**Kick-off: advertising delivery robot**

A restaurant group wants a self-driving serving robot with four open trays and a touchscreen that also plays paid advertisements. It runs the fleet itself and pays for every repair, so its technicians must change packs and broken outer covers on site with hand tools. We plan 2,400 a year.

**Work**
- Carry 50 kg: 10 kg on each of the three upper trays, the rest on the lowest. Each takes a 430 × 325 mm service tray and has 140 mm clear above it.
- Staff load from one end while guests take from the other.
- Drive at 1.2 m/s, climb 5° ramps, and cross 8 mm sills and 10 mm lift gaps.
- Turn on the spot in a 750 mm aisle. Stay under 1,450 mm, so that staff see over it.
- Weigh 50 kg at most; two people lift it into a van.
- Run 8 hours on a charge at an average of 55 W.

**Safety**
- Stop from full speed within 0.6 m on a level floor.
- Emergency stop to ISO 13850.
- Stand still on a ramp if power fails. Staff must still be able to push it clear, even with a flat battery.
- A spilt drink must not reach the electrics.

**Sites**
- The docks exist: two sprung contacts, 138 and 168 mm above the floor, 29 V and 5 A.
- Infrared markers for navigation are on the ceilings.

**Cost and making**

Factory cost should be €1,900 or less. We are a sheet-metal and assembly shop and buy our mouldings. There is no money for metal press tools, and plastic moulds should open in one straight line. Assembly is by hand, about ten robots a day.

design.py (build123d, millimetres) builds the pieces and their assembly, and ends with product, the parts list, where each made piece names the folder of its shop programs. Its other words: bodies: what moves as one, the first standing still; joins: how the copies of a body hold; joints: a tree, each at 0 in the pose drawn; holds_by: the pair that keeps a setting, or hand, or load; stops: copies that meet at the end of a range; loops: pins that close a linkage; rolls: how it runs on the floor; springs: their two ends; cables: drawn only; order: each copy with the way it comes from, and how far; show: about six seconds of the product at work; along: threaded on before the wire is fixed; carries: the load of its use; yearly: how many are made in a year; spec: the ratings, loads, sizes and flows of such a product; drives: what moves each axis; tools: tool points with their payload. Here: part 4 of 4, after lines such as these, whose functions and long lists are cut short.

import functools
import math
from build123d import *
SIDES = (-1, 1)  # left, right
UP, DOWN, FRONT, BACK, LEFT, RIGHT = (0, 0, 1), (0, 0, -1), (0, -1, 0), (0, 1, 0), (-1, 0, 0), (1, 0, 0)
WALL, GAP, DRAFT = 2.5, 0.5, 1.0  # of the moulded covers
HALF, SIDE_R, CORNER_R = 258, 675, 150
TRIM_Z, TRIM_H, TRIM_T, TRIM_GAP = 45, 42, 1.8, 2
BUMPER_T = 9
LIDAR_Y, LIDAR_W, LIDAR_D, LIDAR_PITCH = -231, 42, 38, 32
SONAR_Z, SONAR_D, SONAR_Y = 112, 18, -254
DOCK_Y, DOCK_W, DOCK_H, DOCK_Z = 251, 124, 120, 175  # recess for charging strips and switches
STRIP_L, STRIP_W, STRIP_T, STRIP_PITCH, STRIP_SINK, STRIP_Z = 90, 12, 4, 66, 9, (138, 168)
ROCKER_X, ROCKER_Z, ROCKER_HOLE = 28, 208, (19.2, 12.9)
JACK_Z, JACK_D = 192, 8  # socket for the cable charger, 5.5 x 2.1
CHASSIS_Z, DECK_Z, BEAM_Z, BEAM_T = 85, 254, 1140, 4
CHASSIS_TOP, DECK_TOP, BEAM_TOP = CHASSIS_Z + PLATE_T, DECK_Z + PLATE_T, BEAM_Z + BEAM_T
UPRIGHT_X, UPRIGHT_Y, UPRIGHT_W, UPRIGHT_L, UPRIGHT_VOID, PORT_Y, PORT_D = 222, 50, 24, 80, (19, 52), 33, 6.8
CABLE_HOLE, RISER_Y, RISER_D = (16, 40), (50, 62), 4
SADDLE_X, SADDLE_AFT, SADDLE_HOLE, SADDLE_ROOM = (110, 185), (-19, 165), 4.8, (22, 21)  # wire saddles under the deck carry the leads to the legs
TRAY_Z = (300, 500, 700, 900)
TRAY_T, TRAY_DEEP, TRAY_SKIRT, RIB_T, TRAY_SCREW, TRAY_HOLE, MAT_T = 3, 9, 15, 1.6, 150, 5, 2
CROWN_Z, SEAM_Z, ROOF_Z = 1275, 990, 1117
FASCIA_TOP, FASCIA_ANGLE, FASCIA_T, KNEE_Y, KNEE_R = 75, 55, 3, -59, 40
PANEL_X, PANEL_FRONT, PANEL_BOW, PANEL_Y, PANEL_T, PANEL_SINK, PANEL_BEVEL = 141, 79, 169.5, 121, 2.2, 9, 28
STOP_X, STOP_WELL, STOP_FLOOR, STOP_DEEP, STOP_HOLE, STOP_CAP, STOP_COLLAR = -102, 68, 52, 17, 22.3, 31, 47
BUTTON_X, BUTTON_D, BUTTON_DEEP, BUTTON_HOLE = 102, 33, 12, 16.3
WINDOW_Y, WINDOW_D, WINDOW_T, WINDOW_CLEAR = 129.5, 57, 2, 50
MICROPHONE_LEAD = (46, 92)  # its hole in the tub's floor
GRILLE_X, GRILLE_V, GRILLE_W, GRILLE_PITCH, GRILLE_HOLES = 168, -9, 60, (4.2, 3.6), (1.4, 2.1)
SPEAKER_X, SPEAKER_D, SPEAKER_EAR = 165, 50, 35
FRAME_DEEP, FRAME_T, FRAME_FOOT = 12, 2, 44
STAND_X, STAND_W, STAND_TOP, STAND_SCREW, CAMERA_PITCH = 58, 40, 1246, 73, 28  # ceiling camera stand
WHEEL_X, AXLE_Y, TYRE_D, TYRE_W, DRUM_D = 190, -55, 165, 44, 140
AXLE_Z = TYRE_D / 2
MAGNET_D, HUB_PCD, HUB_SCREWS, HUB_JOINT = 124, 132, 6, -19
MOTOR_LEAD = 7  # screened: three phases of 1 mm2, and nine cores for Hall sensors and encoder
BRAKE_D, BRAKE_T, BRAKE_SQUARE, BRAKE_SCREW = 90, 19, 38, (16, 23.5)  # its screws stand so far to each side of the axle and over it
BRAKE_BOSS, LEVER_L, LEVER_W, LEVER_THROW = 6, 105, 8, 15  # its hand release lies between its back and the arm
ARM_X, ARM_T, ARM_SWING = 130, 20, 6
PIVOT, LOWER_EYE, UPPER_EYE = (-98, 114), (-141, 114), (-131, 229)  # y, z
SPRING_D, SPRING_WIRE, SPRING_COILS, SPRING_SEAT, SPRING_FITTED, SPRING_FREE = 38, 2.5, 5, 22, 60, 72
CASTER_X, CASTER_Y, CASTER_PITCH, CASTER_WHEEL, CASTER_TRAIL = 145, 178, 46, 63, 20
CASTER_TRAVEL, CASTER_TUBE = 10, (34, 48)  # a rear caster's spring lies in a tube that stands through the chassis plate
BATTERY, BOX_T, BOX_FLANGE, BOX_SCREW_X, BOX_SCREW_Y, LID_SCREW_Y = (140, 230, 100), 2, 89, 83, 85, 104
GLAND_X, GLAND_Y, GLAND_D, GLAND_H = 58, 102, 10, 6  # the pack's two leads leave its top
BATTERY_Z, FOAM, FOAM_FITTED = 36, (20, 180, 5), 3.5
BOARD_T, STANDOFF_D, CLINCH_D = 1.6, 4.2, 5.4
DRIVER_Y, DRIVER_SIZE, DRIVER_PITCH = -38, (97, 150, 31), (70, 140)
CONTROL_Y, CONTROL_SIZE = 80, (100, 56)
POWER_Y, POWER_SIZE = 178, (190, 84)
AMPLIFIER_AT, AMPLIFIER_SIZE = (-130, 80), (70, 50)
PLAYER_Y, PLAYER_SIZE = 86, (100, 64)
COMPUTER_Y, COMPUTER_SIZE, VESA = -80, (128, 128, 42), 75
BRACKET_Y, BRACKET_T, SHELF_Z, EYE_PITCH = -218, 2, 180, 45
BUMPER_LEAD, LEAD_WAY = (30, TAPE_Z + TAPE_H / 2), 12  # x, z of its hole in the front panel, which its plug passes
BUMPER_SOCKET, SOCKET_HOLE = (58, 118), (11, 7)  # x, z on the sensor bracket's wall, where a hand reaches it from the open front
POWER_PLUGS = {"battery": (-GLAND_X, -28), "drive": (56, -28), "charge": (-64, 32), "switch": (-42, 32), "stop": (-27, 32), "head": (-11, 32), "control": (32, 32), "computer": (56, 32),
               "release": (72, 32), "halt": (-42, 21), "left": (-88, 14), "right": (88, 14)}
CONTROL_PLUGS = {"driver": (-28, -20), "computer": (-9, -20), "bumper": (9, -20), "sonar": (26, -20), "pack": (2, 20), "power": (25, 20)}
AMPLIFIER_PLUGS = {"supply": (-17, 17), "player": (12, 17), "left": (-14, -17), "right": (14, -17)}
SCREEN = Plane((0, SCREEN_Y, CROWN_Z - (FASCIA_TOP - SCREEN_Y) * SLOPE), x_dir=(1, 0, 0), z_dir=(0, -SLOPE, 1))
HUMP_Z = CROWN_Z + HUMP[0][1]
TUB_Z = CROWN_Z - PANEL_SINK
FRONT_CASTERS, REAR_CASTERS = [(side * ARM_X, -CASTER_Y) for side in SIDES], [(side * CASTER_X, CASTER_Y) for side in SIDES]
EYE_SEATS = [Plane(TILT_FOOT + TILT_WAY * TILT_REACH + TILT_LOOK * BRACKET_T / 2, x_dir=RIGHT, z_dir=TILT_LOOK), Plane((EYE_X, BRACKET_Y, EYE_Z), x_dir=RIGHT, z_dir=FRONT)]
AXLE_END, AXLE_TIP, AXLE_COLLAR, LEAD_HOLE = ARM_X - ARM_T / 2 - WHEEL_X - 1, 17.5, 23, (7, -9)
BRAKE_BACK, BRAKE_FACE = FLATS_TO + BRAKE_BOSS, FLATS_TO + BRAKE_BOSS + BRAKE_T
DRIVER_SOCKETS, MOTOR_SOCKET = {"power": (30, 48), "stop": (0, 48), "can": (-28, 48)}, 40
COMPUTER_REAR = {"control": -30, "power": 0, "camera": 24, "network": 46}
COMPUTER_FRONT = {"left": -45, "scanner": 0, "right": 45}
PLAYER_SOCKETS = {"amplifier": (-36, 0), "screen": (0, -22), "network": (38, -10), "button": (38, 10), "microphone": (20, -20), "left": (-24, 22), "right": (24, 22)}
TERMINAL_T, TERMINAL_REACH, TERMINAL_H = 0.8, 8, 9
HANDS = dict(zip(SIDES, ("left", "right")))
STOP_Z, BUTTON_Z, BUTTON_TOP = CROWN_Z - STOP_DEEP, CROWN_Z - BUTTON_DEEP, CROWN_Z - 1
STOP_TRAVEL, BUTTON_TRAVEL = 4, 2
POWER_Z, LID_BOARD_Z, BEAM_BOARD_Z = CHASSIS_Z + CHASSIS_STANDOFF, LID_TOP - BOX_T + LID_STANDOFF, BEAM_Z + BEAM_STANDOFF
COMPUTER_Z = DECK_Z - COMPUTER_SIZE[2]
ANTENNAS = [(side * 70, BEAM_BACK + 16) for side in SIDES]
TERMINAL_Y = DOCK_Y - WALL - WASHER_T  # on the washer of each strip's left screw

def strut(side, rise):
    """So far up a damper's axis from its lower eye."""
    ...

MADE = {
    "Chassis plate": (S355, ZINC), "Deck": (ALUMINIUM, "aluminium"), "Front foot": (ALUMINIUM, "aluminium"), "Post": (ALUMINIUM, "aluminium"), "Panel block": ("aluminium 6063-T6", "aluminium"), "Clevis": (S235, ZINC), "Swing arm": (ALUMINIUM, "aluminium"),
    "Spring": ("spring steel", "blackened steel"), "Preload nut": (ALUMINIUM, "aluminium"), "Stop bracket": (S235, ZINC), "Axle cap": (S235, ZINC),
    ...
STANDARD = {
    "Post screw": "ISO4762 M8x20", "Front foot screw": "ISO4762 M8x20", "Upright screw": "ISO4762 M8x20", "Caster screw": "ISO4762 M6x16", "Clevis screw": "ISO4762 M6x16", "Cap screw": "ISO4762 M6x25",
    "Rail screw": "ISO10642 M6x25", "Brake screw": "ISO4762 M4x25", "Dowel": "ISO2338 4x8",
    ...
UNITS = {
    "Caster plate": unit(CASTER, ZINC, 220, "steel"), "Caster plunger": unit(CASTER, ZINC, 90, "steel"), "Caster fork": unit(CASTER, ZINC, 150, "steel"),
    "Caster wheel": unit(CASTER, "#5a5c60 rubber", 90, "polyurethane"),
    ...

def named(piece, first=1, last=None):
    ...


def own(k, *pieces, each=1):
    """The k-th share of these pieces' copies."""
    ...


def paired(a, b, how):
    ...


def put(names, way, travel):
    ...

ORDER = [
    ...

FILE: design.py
    *(put(own(k, "Cover screw", each=4), way, 30) for k, way in enumerate((FRONT, BACK, LEFT, RIGHT), 1)), put(named("Push rivet", 1, 2), LEFT, 15), put(named("Push rivet", 3, 4), RIGHT, 15),
    put(named("Side trim", 1), LEFT, 100), put(named("Side trim", 2), RIGHT, 100), put(named("Rear trim"), BACK, 50),
]


def lead(d, *way, finish="black rubber", arm=None, bend=4):
    """A cable along straight runs, bent at so many diameters' radius at each corner; with arm, its last bend and its end swing with that arm."""
    points = [Vector(p) for p in way]
    runs = [(b - a).normalized() for a, b in zip(points, points[1:])]
    through = [(points[0], runs[0])]
    for corner, a, b in zip(points[1:], runs, runs[1:]):
        reach = bend * d * math.tan(math.radians(a.get_angle(b)) / 2)
        through += [(corner - a * reach, a), (corner + b * reach, b)]
    through.append((points[-1], runs[-1]))
    return {"d": d, "finish": finish, "through": [[arm if arm and k >= len(through) - 3 else "frame", [round(v, 2) for v in p], [round(v, 3) for v in run]] for k, (p, run) in enumerate(through)]}


def risers(at, z, plugs):
    """For each socket of a board, its place and the place at a height above it."""
    return lambda name, height, shift=0: [(at[0] + plugs[name][0] + shift, at[1] + plugs[name][1], level) for level in (z, height)]


def outlet(name, y):
    """A socket of the navigation computer, and the place straight out from it at that y."""
    way, x = (1, COMPUTER_REAR[name]) if name in COMPUTER_REAR else (-1, COMPUTER_FRONT[name])
    return [(x, at, PORT_Z) for at in (COMPUTER_Y + way * (COMPUTER_SIZE[1] / 2 + 3), y)]


def climb(side, k, z0, z1):
    """Up the void of an upright, through the front (0) or rear (1) hole of its grommets."""
    return [(side * UPRIGHT_X, RISER_Y[k], z) for z in (z0, z1)]


def service_loop(start, plug, side, shift=0):
    """From a part of the rear panel out to one side, and back lower down to its socket on the power board."""
    x, y, z = start
    low = z - LOOP_DROP
    return [start, (x, LOOP_Y, z), (side * LOOP_REACH, LOOP_Y, z), (side * LOOP_REACH, POWER_Y + POWER_PLUGS[plug][1], low), *power(plug, low, shift)[::-1]]


def aft_run(plug, k):
    """From the power board up under the deck, and through three wire saddles to the left leg."""
    foot, top = power(plug, PORT_Z)
    turn = -SADDLE_X[0] + 24 - 6 * k
    return [foot, top, (top[0], RISER_Y[k] + top[0] - turn, PORT_Z), (turn, RISER_Y[k], PORT_Z)]


def rearward(u, v, deep, reach):
    return [tuple(SCREEN.from_local_coords((u, v, -deep - out))) for out in (0, reach)]


power = risers((0, POWER_Y), POWER_Z + BOARD_T, POWER_PLUGS)
control = risers((0, CONTROL_Y), LID_BOARD_Z + BOARD_T, CONTROL_PLUGS)
amplifier = risers(AMPLIFIER_AT, BEAM_BOARD_Z + BOARD_T, AMPLIFIER_PLUGS)
servo = risers((0, DRIVER_Y), LID_BOARD_Z + DRIVER_SIZE[2] + 5, DRIVER_SOCKETS)
head = risers((0, PLAYER_Y), BEAM_BOARD_Z + 8, PLAYER_SOCKETS)
LOOP_X, PLUG_ROOM = WHEEL_X + AXLE_END - 1.5 - 3 * MOTOR_LEAD, -195  # the computer's front plugs have 34 mm before their leads turn down
PACK_OUT, MOTOR_OUT, PORT_Z = BATTERY_Z + BATTERY[2] + GLAND_H, LID_BOARD_Z + DRIVER_SIZE[2] / 2, COMPUTER_Z + COMPUTER_SIZE[2] / 2
BRAKE_OUT = (WHEEL_X + BRAKE_BACK + 4, AXLE_Y + BRAKE_D / 2 * math.sqrt(0.5), AXLE_Z + BRAKE_D / 2 * math.sqrt(0.5))  # its lead turns inward over the arm, away from the wheel
BARREL_Y, ROCKER_TIP, JACK_TIP, RED = TERMINAL_Y - TERMINAL_H, DOCK_Y - 17, DOCK_Y - 13, "red rubber"
LOOP_Y, LOOP_REACH, LOOP_DROP = 223, 135, 20  # the rear panel's service loops
GAP_Y, COIL_Z = -252, CHASSIS_TOP + 3  # the bumper's lead climbs between front panel and chassis plate, and its loop lies on that plate

# Rails. 25.6 V from the pack, 25 A main fuse. The dock charges it at 29 V, 5 A through a 7.5 A fuse and a diode, and a cable charger at 3 A through a 5 A fuse and a second diode.
#   The control board reads both inputs ahead of their diodes, and the pack's charge, current and temperature over CAN.
#   Drive rail, 25.6 V, 11 A rated and 22 A peak: through the drive relay to the servo driver, which runs both hub motors and reads their Hall sensors and encoders.
#   The control board precharges this rail through 33 ohm before it closes the relay, and reads it back: if it stays live with the relay off, the robot won't start.
#   Brake rail, 25.6 V, 1.6 A to lift and 0.2 A held: only through the brake relay, to both wheel brakes, whose sockets are wired alike.
#   Each relay has its own output of the control board: the brakes lift once the servo has torque, and close before it lets go.
#   Each coil also hangs on the stop timer, which the stop button's first contact keeps charged; its second contact is wired to the driver's stop input.
#   The stop is of category 1: the servo brakes at once, the brakes close after 1.0 s, and the drive rail is cut after 1.3 s. It stays off until it is started again.
#   Both relays drop at once on any loss of power, at the power switch, and on a reset of the control board.
#   The release switch is fed through the stop button, and only asks the control board: that lifts the brakes for pushing on a level floor, and closes them above walking pace.
#   Without power, each brake has its hand lever; at every start the servo tries the shut brakes, so a lever left open bars driving.
#   Logic rail, 25.6 V, 5 A fuse: it feeds the brake relay and, through the power switch, the coils, the timer and three converters.
#   12 V, 3 A: navigation computer, with the scanner and three cameras on its USB; 1.9 A.
#   12 V, 3 A, fused: amplifier board (2 x 3 W), and from there the display computer (screen, microphones, start button, antennas); 1.6 A at full sound.
#   5 V, 0.1 A, a converter of its own: control board (CAN to driver and pack, serial line to the computer, tape switch, ultrasonic sensor).
# A motor's cores pass its axle's cross hole in a glass sleeve before the stator goes on, and its lead is drawn from there on
CABLES = [
    lead(7, (-GLAND_X, GLAND_Y, PACK_OUT), (-GLAND_X, GLAND_Y, 200), *power("battery", 200)[::-1], finish=RED, bend=3.2),
    lead(3, (GLAND_X, GLAND_Y, PACK_OUT), (GLAND_X, GLAND_Y, 176), (28, 86, 176), *control("pack", 176)[::-1]),
    lead(7, *power("drive", 214), *servo("power", 214)[::-1], finish=RED),
    lead(3, *power("halt", 206), (4, 120, 206), *servo("stop", 206)[::-1], finish=RED),
    *(lead(MOTOR_LEAD, (side * (DRIVER_SIZE[0] / 2 + 5), DRIVER_Y + MOTOR_SOCKET, MOTOR_OUT), (side * 85, DRIVER_Y + MOTOR_SOCKET, MOTOR_OUT), (side * LOOP_X, AXLE_Y, MOTOR_OUT),
           (side * LOOP_X, AXLE_Y, AXLE_Z), (side * (WHEEL_X + LEAD_HOLE[1]), AXLE_Y, AXLE_Z), arm=f"{hand} arm", bend=3) for side, hand in HANDS.items()),
    *(lead(3, *power(hand, 146), (side * 88, 120, 146), (side * 100, BRAKE_OUT[1], 146), (side * BRAKE_OUT[0], BRAKE_OUT[1], 146), (side * BRAKE_OUT[0], *BRAKE_OUT[1:]), arm=f"{hand} arm")
      for side, hand in HANDS.items()),
    *(lead(3, *service_loop((-STRIP_PITCH / 2, BARREL_Y, z + TERMINAL_REACH), "charge", -1, shift), finish=colour, bend=3.3) for z, shift, colour in zip(STRIP_Z, (-6, -2), ("black rubber", RED))),
    lead(3, *service_loop((0, JACK_TIP, JACK_Z), "charge", -1, 4), bend=3.3),
    *(lead(3, *service_loop((side * ROCKER_X, ROCKER_TIP, ROCKER_Z), plug, side), bend=3.3) for side, plug in zip(SIDES, ("switch", "release"))),
    lead(5, *power("control", 190), *control("power", 190)[::-1]),
    lead(4, *power("computer", PORT_Z), *outlet("power", 92)[::-1]),
    lead(3, *control("driver", 200), *servo("can", 200)[::-1]),
    lead(3, *control("computer", PORT_Z), *outlet("control", 25)[::-1]),
    lead(3, (0, LIDAR_Y + LIDAR_W / 2 + 3, SHELF_Z + 10), (0, PLUG_ROOM, SHELF_Z + 10), *outlet("scanner", PLUG_ROOM)[::-1]),
    *(lead(3.5, *(seat.from_local_coords((0, 0, -out)) for out in (0, 24)), *outlet(hand, PLUG_ROOM)[::-1], bend=3.5) for seat, hand in zip(EYE_SEATS, HANDS.values())),
    lead(3, (0, SONAR_Y + 22, SONAR_Z + 3), (0, -175, SONAR_Z + 3), (-62, -160, 100), (-62, -135, 100), (62, -135, 100), (62, -130, 196), (62, 30, 196), *control("sonar", 196)[::-1]),
    lead(2.5, (BUMPER_LEAD[0], -HALF - 1.5, BUMPER_LEAD[1]), (BUMPER_LEAD[0], GAP_Y, BUMPER_LEAD[1]), (BUMPER_LEAD[0], GAP_Y, COIL_Z + 6), (-60, -243, COIL_Z), (-60, -225, COIL_Z), (30, -225, COIL_Z),
         (BUMPER_SOCKET[0], -244, COIL_Z), (BUMPER_SOCKET[0], -244, BUMPER_SOCKET[1]), (BUMPER_SOCKET[0], BRACKET_Y - 5, BUMPER_SOCKET[1]), bend=3),
    lead(2.5, (BUMPER_SOCKET[0], BRACKET_Y + 12, BUMPER_SOCKET[1]), (BUMPER_SOCKET[0], -185, BUMPER_SOCKET[1]), (-10, -150, 196), (-10, 30, 196), *control("bumper", 196)[::-1]),
    lead(RISER_D, *aft_run("stop", 1), *climb(-1, 1, PORT_Z, 1198), (-165, 66, 1198), (-76, 76, 1198), (-76, 160, 1198), (-165, 155, 1200), (-165, PANEL_Y, 1203),
         (STOP_X, PANEL_Y, 1203), (STOP_X, PANEL_Y, STOP_Z - 39), finish=RED, bend=3.5),
    lead(RISER_D, *aft_run("head", 0), *climb(-1, 0, PORT_Z, 1188), *amplifier("supply", 1188)[::-1]),
    lead(RISER_D, *outlet("network", RISER_Y[0]), *climb(1, 0, PORT_Z, 1186), *head("network", 1186)[::-1], finish="blue rubber"),
    lead(RISER_D, *outlet("camera", RISER_Y[1]), *climb(1, 1, PORT_Z, 1195), (100, 92, 1215), (50, WINDOW_Y - 34, STAND_TOP + 7), (45, WINDOW_Y, STAND_TOP + 7), (19, WINDOW_Y, STAND_TOP + 7)),
    lead(4, *amplifier("player", 1180), *head("amplifier", 1180)[::-1]),
    lead(2.5, *amplifier("left", 1174), *rearward(-SPEAKER_X, GRILLE_V, FASCIA_T + 21, 14)[::-1]),
    lead(2.5, *amplifier("right", 1171), (120, 45, 1171), *rearward(SPEAKER_X, GRILLE_V, FASCIA_T + 21, 14)[::-1]),
    lead(2, *rearward(0, 14, FRAME_DEEP, 24), *head("screen", 1182)[::-1]),
    lead(2.5, *head("button", 1178), (170, 105, 1178), (165, 160, 1180), (75, 160, 1190), (75, PANEL_Y, 1200), (BUTTON_X, PANEL_Y, 1200), (BUTTON_X, PANEL_Y, BUTTON_Z - 20)),
    lead(2, *head("microphone", 1200), (-60, 76, 1200), (-60, 102, 1208), (70, 102, 1208), (70, 76, 1208), (MICROPHONE_LEAD[0], 76, 1215), (*MICROPHONE_LEAD, 1230), (*MICROPHONE_LEAD, TUB_Z + 5),
         (30, MICROPHONE_LEAD[1], TUB_Z + 3)),
    *(lead(1.2, *head(hand, 1168), (side * 44, y, 1168), (side * 44, y, ROOF_Z + WALL)) for (side, hand), (x, y) in zip(HANDS.items(), ANTENNAS)),
]
# Each caster: its number, what it swivels on, its place, its fork and its wheel
CASTERS = [(k, f"{hand} arm", at, f"Front caster fork-{k}", f"Front caster wheel-{k}") for k, (hand, at) in enumerate(zip(HANDS.values(), FRONT_CASTERS), 1)]
CASTERS += [(k + 2, f"plunger {k}", at, f"Caster fork-{k}", f"Caster wheel-{k}") for k, at in enumerate(REAR_CASTERS, 1)]
X_AXIS, DRIVES = [1, 0, 0], list(enumerate(HANDS.items(), 1))
PAYLOAD = (20, 10, 10, 10)  # kg: 10 on each raised tray, and the rest of 50 on the base
WHEEL_SPEED = round(math.degrees(1200 / (TYRE_D / 2)))  # 1.2 m/s

product = {
    "name": "Advertising delivery robot",
    "yearly": 2400,
    "pieces": {**{name: {"folder": name.lower().replace(" ", "_"), "material": material, "finish": finish} for name, (material, finish) in MADE.items()},
               **{name: {"bought": size} for name, size in STANDARD.items()}, **UNITS},
    "bodies": {
        "frame": named("Chassis plate"),
        **{f"{hand} arm": own(k, "Swing arm", "Eye bush", "Axle cap", "Axle", "Axle sleeve", "Stator", "Encoder reader", "Drum bearing inner", "Cover bearing inner", "Wave washer", "Brake body")
           + own(k, "Caster stem", "Stem washer", "Stem nut") + own(k, "Pivot bush", "Cap screw", "Brake screw", each=2) for k, (side, hand) in DRIVES},
        **{f"{hand} wheel": own(k, "Drum", "Hub cover", "Hub seal", "Magnet ring", "Encoder ring", "Tyre", "Drum bearing outer", "Cover bearing outer", "Brake disc") + own(k, "Hub screw", each=HUB_SCREWS)
           for k, (side, hand) in DRIVES},
        **{f"{hand} damper": own(k, "Damper body") + own(k, "Preload nut", each=2) for k, (side, hand) in DRIVES},
        **{f"{hand} rod": own(k, "Damper rod") + own(k + 2, "Shoulder screw", "Lock nut") for k, (side, hand) in DRIVES},
        **{f"{hand} release": own(k, "Brake lever") for k, (side, hand) in DRIVES},
        **{f"plunger {k}": own(k, "Caster plunger") for k in (1, 2)},
        **{f"swivel {k}": [fork] for k, on, at, fork, wheel in CASTERS},
        **{f"caster {k}": [wheel] for k, on, at, fork, wheel in CASTERS},
        "stop button": named("Stop cap"),
        "start button": named("Start plunger") + named("Button cap"),
    },
    "joins": [
        *paired(named("Chassis standoff", 1, 5) + named("Dowel", 1, 4), named("Chassis plate"), "press"), *paired(named("Lid standoff", 1, 8), named("Battery lid"), "press"),
        *paired(named("Beam standoff", 1, 8), named("Crossbeam"), "press"), *paired(named("Clinch nut", 1, 12), named("Tray support", 1, 3), "press"),
        *paired(named("Clinch nut", 13, 14), named("Screen frame"), "press"), *paired(named("Pivot bush", 1, 4), named("Swing arm", 1, 2), "press"),
        *([f"{a}-{k}", f"{b}-{k}", how] for k in (1, 2) for a, b, how in (
            ("Eye bush", "Swing arm", "press"), ("Stator", "Axle", "press"),
            ("Drum bearing outer", "Drum", "press"), ("Cover bearing outer", "Hub cover", "press"), ("Magnet ring", "Drum", "glue"), ("Tyre", "Drum", "glue"),
            ("Encoder ring", "Hub cover", "glue"), ("Encoder reader", "Stator", "glue"), ("Axle sleeve", "Axle", "press"))),
        *paired(named("Camera pane", 1, 2) + named("Bumper"), named("Front panel"), "glue"), ["Tape switch-1", "Bumper-1", "glue"], ["Gasket-1", "Base top-1", "glue"],
        *paired(named("Foam strip", 1, 2), named("Battery lid"), "glue"),
        ["Side trim-1", "Left panel-1", "glue"], ["Side trim-2", "Right panel-1", "glue"], ["Rear trim-1", "Rear panel-1", "glue"],
        *paired(named("Rocker switch", 1, 2), named("Rear panel"), "snap"), *paired(named("Mat", 1, 4), named("Tray", 1, 4), "rests"),
        *paired(named("Push rivet", 1, 4), named("Left panel") + named("Right panel"), "snap"), *paired(named("Wire saddle", 1, 5), named("Deck"), "snap"), ["Bumper socket-1", "Sensor bracket-1", "snap"],
        *paired(named("Antenna", 1, 2), named("Soffit"), "glue"), *paired(named("Window") + named("Slot insert"), named("Top panel"), "glue"), *paired(named("Plug", 1, 2), named("Arch"), "press"),
        ["Screen glass-1", "Fascia-1", "glue"], ["Microphone bar-1", "Arch-1", "glue"], ["Button cap-1", "Start plunger-1", "glue"],
    ],
    "joints": [
        *(joint for k, (side, hand) in DRIVES for joint in (
            {"name": f"{hand} arm", "type": "hinge", "on": "frame", "moves": f"{hand} arm", "at": [side * ARM_X, *PIVOT], "axis": X_AXIS, "range": [-ARM_SWING, ARM_SWING],
             "holds_by": "load"},  # it stands on its two wheels, and rocks only where the floor is uneven
            {"name": f"{hand} wheel", "type": "hinge", "on": f"{hand} arm", "moves": f"{hand} wheel", "at": [side * WHEEL_X, AXLE_Y, AXLE_Z], "axis": X_AXIS},
            {"name": f"{hand} release", "type": "hinge", "on": f"{hand} arm", "moves": f"{hand} release", "at": [side * ARM_X, AXLE_Y, AXLE_Z], "axis": [side, 0, 0], "range": [0, LEVER_THROW],
             "holds_by": own(k, "Brake lever", "Brake body")},
            {"name": f"{hand} damper", "type": "hinge", "on": "frame", "moves": f"{hand} damper", "at": [side * ARM_X, *UPPER_EYE], "axis": X_AXIS},
            {"name": f"{hand} rod", "type": "slide", "on": f"{hand} damper", "moves": f"{hand} rod", "at": [side * ARM_X, *LOWER_EYE],
             "axis": [0, UPPER_EYE[0] - LOWER_EYE[0], UPPER_EYE[1] - LOWER_EYE[1]]})),
        *({"name": f"plunger {k}", "type": "slide", "on": "frame", "moves": f"plunger {k}", "at": [x, y, CHASSIS_Z], "axis": list(UP), "range": [0, CASTER_TRAVEL],
           "holds_by": own(k, "Caster plunger", "Caster plate")} for k, (x, y) in enumerate(REAR_CASTERS, 1)),  # a step of 8 raises a rear caster's load to 410 N at most
        *(joint for k, on, (x, y), fork, wheel in CASTERS for joint in (
            {"name": f"swivel {k}", "type": "hinge", "on": on, "moves": f"swivel {k}", "at": [x, y, CHASSIS_Z - 8], "axis": list(UP)},
            {"name": f"caster {k}", "type": "hinge", "on": f"swivel {k}", "moves": f"caster {k}", "at": [x, y + CASTER_TRAIL, CASTER_WHEEL / 2], "axis": X_AXIS})),
        {"name": "stop button", "type": "slide", "on": "frame", "moves": "stop button", "at": [STOP_X, PANEL_Y, STOP_Z], "axis": list(DOWN), "range": [0, STOP_TRAVEL],
         "holds_by": ["Stop cap-1", "Stop switch-1"]},
        {"name": "start button", "type": "slide", "on": "frame", "moves": "start button", "at": [BUTTON_X, PANEL_Y, BUTTON_Z], "axis": list(DOWN), "range": [0, BUTTON_TRAVEL],
         "holds_by": ["Start plunger-1", "Start switch-1"]},
    ],
    "loops": [{"between": [f"{hand} rod", f"{hand} arm"], "at": [side * ARM_X, *LOWER_EYE], "axis": X_AXIS} for side, hand in HANDS.items()],
    "stops": [{"joint": f"{hand} arm", "at": way * ARM_SWING, "between": [f"Swing arm-{k}", f"Buffer-{k + 1 + way}"]} for k, (side, hand) in DRIVES for way in SIDES],
    "springs": [{"copy": f"Spring-{k}", "from": [f"{hand} rod", list(strut(side, SPRING_SEAT).position)], "to": [f"{hand} damper", list(strut(side, SPRING_SEAT + SPRING_FITTED).position)]}
                for k, (side, hand) in DRIVES],
    # 105 kg on a 5 degree slope, speeding up at 0.5 m/s2, ask 6.7 Nm of each wheel. Standing there asks 3.7 Nm of each brake, which holds 7.5.
    # Each tyre bears 98 N empty and 193 N loaded. Empty, speeding up that slope, each front caster keeps 17 N; loaded, each rear one then bears 233 N.
    # On the level the servo stops at 1.35 m/s2, in 0.53 m, which takes a friction of 0.42; on a floor of 0.4 it gets 1.3 m/s2 and 0.55 m.
    # Down the slope a friction of 0.4 gives only 0.45 m/s2: where the inertial sensor reads a slope, speed is held to 0.6 m/s and the stop's ramp to that, for 0.4 m.
    # The brakes alone give 1.9 m/s2 loaded, and 1.0 down the slope, where the floor grips.
    # With 10 kg on each raised tray the rear casters stay down to 2.4 m/s2 on the level, to 1.4 with that load 100 ahead of the trays' middles, and to 1.55 down the slope.
    "drives": [{"joint": f"{hand} wheel", "by": own(k, "Stator", "Magnet ring"), "rated": 7, "peak": 15, "speed": WHEEL_SPEED, "brake": True} for k, (side, hand) in DRIVES],
    "rolls": {"along": list(FRONT), "wheels": [[f"{hand} wheel", f"Tyre-{k}"] for k, (side, hand) in DRIVES] + [[f"caster {k}", wheel] for k, on, at, fork, wheel in CASTERS]},
    "tools": [{"on": f"Tray-{k}", "at": [0, 0, z + MAT_T], "payload_kg": kg} for k, (z, kg) in enumerate(zip(TRAY_Z, PAYLOAD), 1)],
    "carries": [{"on": [f"Tray-{k}"], "newtons": 10 * kg} for k, kg in enumerate(PAYLOAD, 1)],
    "cables": CABLES,
    "order": ORDER,
    "show": [
        {"move": {"start button": BUTTON_TRAVEL}, "seconds": 0.3}, {"move": {"start button": 0}, "seconds": 0.3},
        {"move": {"roll": 700}, "seconds": 2.3},
        {"move": {f"swivel {k}": 180 for k in range(1, 5)}, "seconds": 0.8},
        {"move": {"roll": 0}, "seconds": 2},
        {"move": {"stop button": STOP_TRAVEL}, "seconds": 0.3},
    ],
    "spec": {"grams": 50000, "size": [2 * (HALF + TRIM_T), 2 * HALF + TRIM_T + BUMPER_T, HUMP_Z], "volts": 25.6, "watts": 55, "run_hours": 8},
}
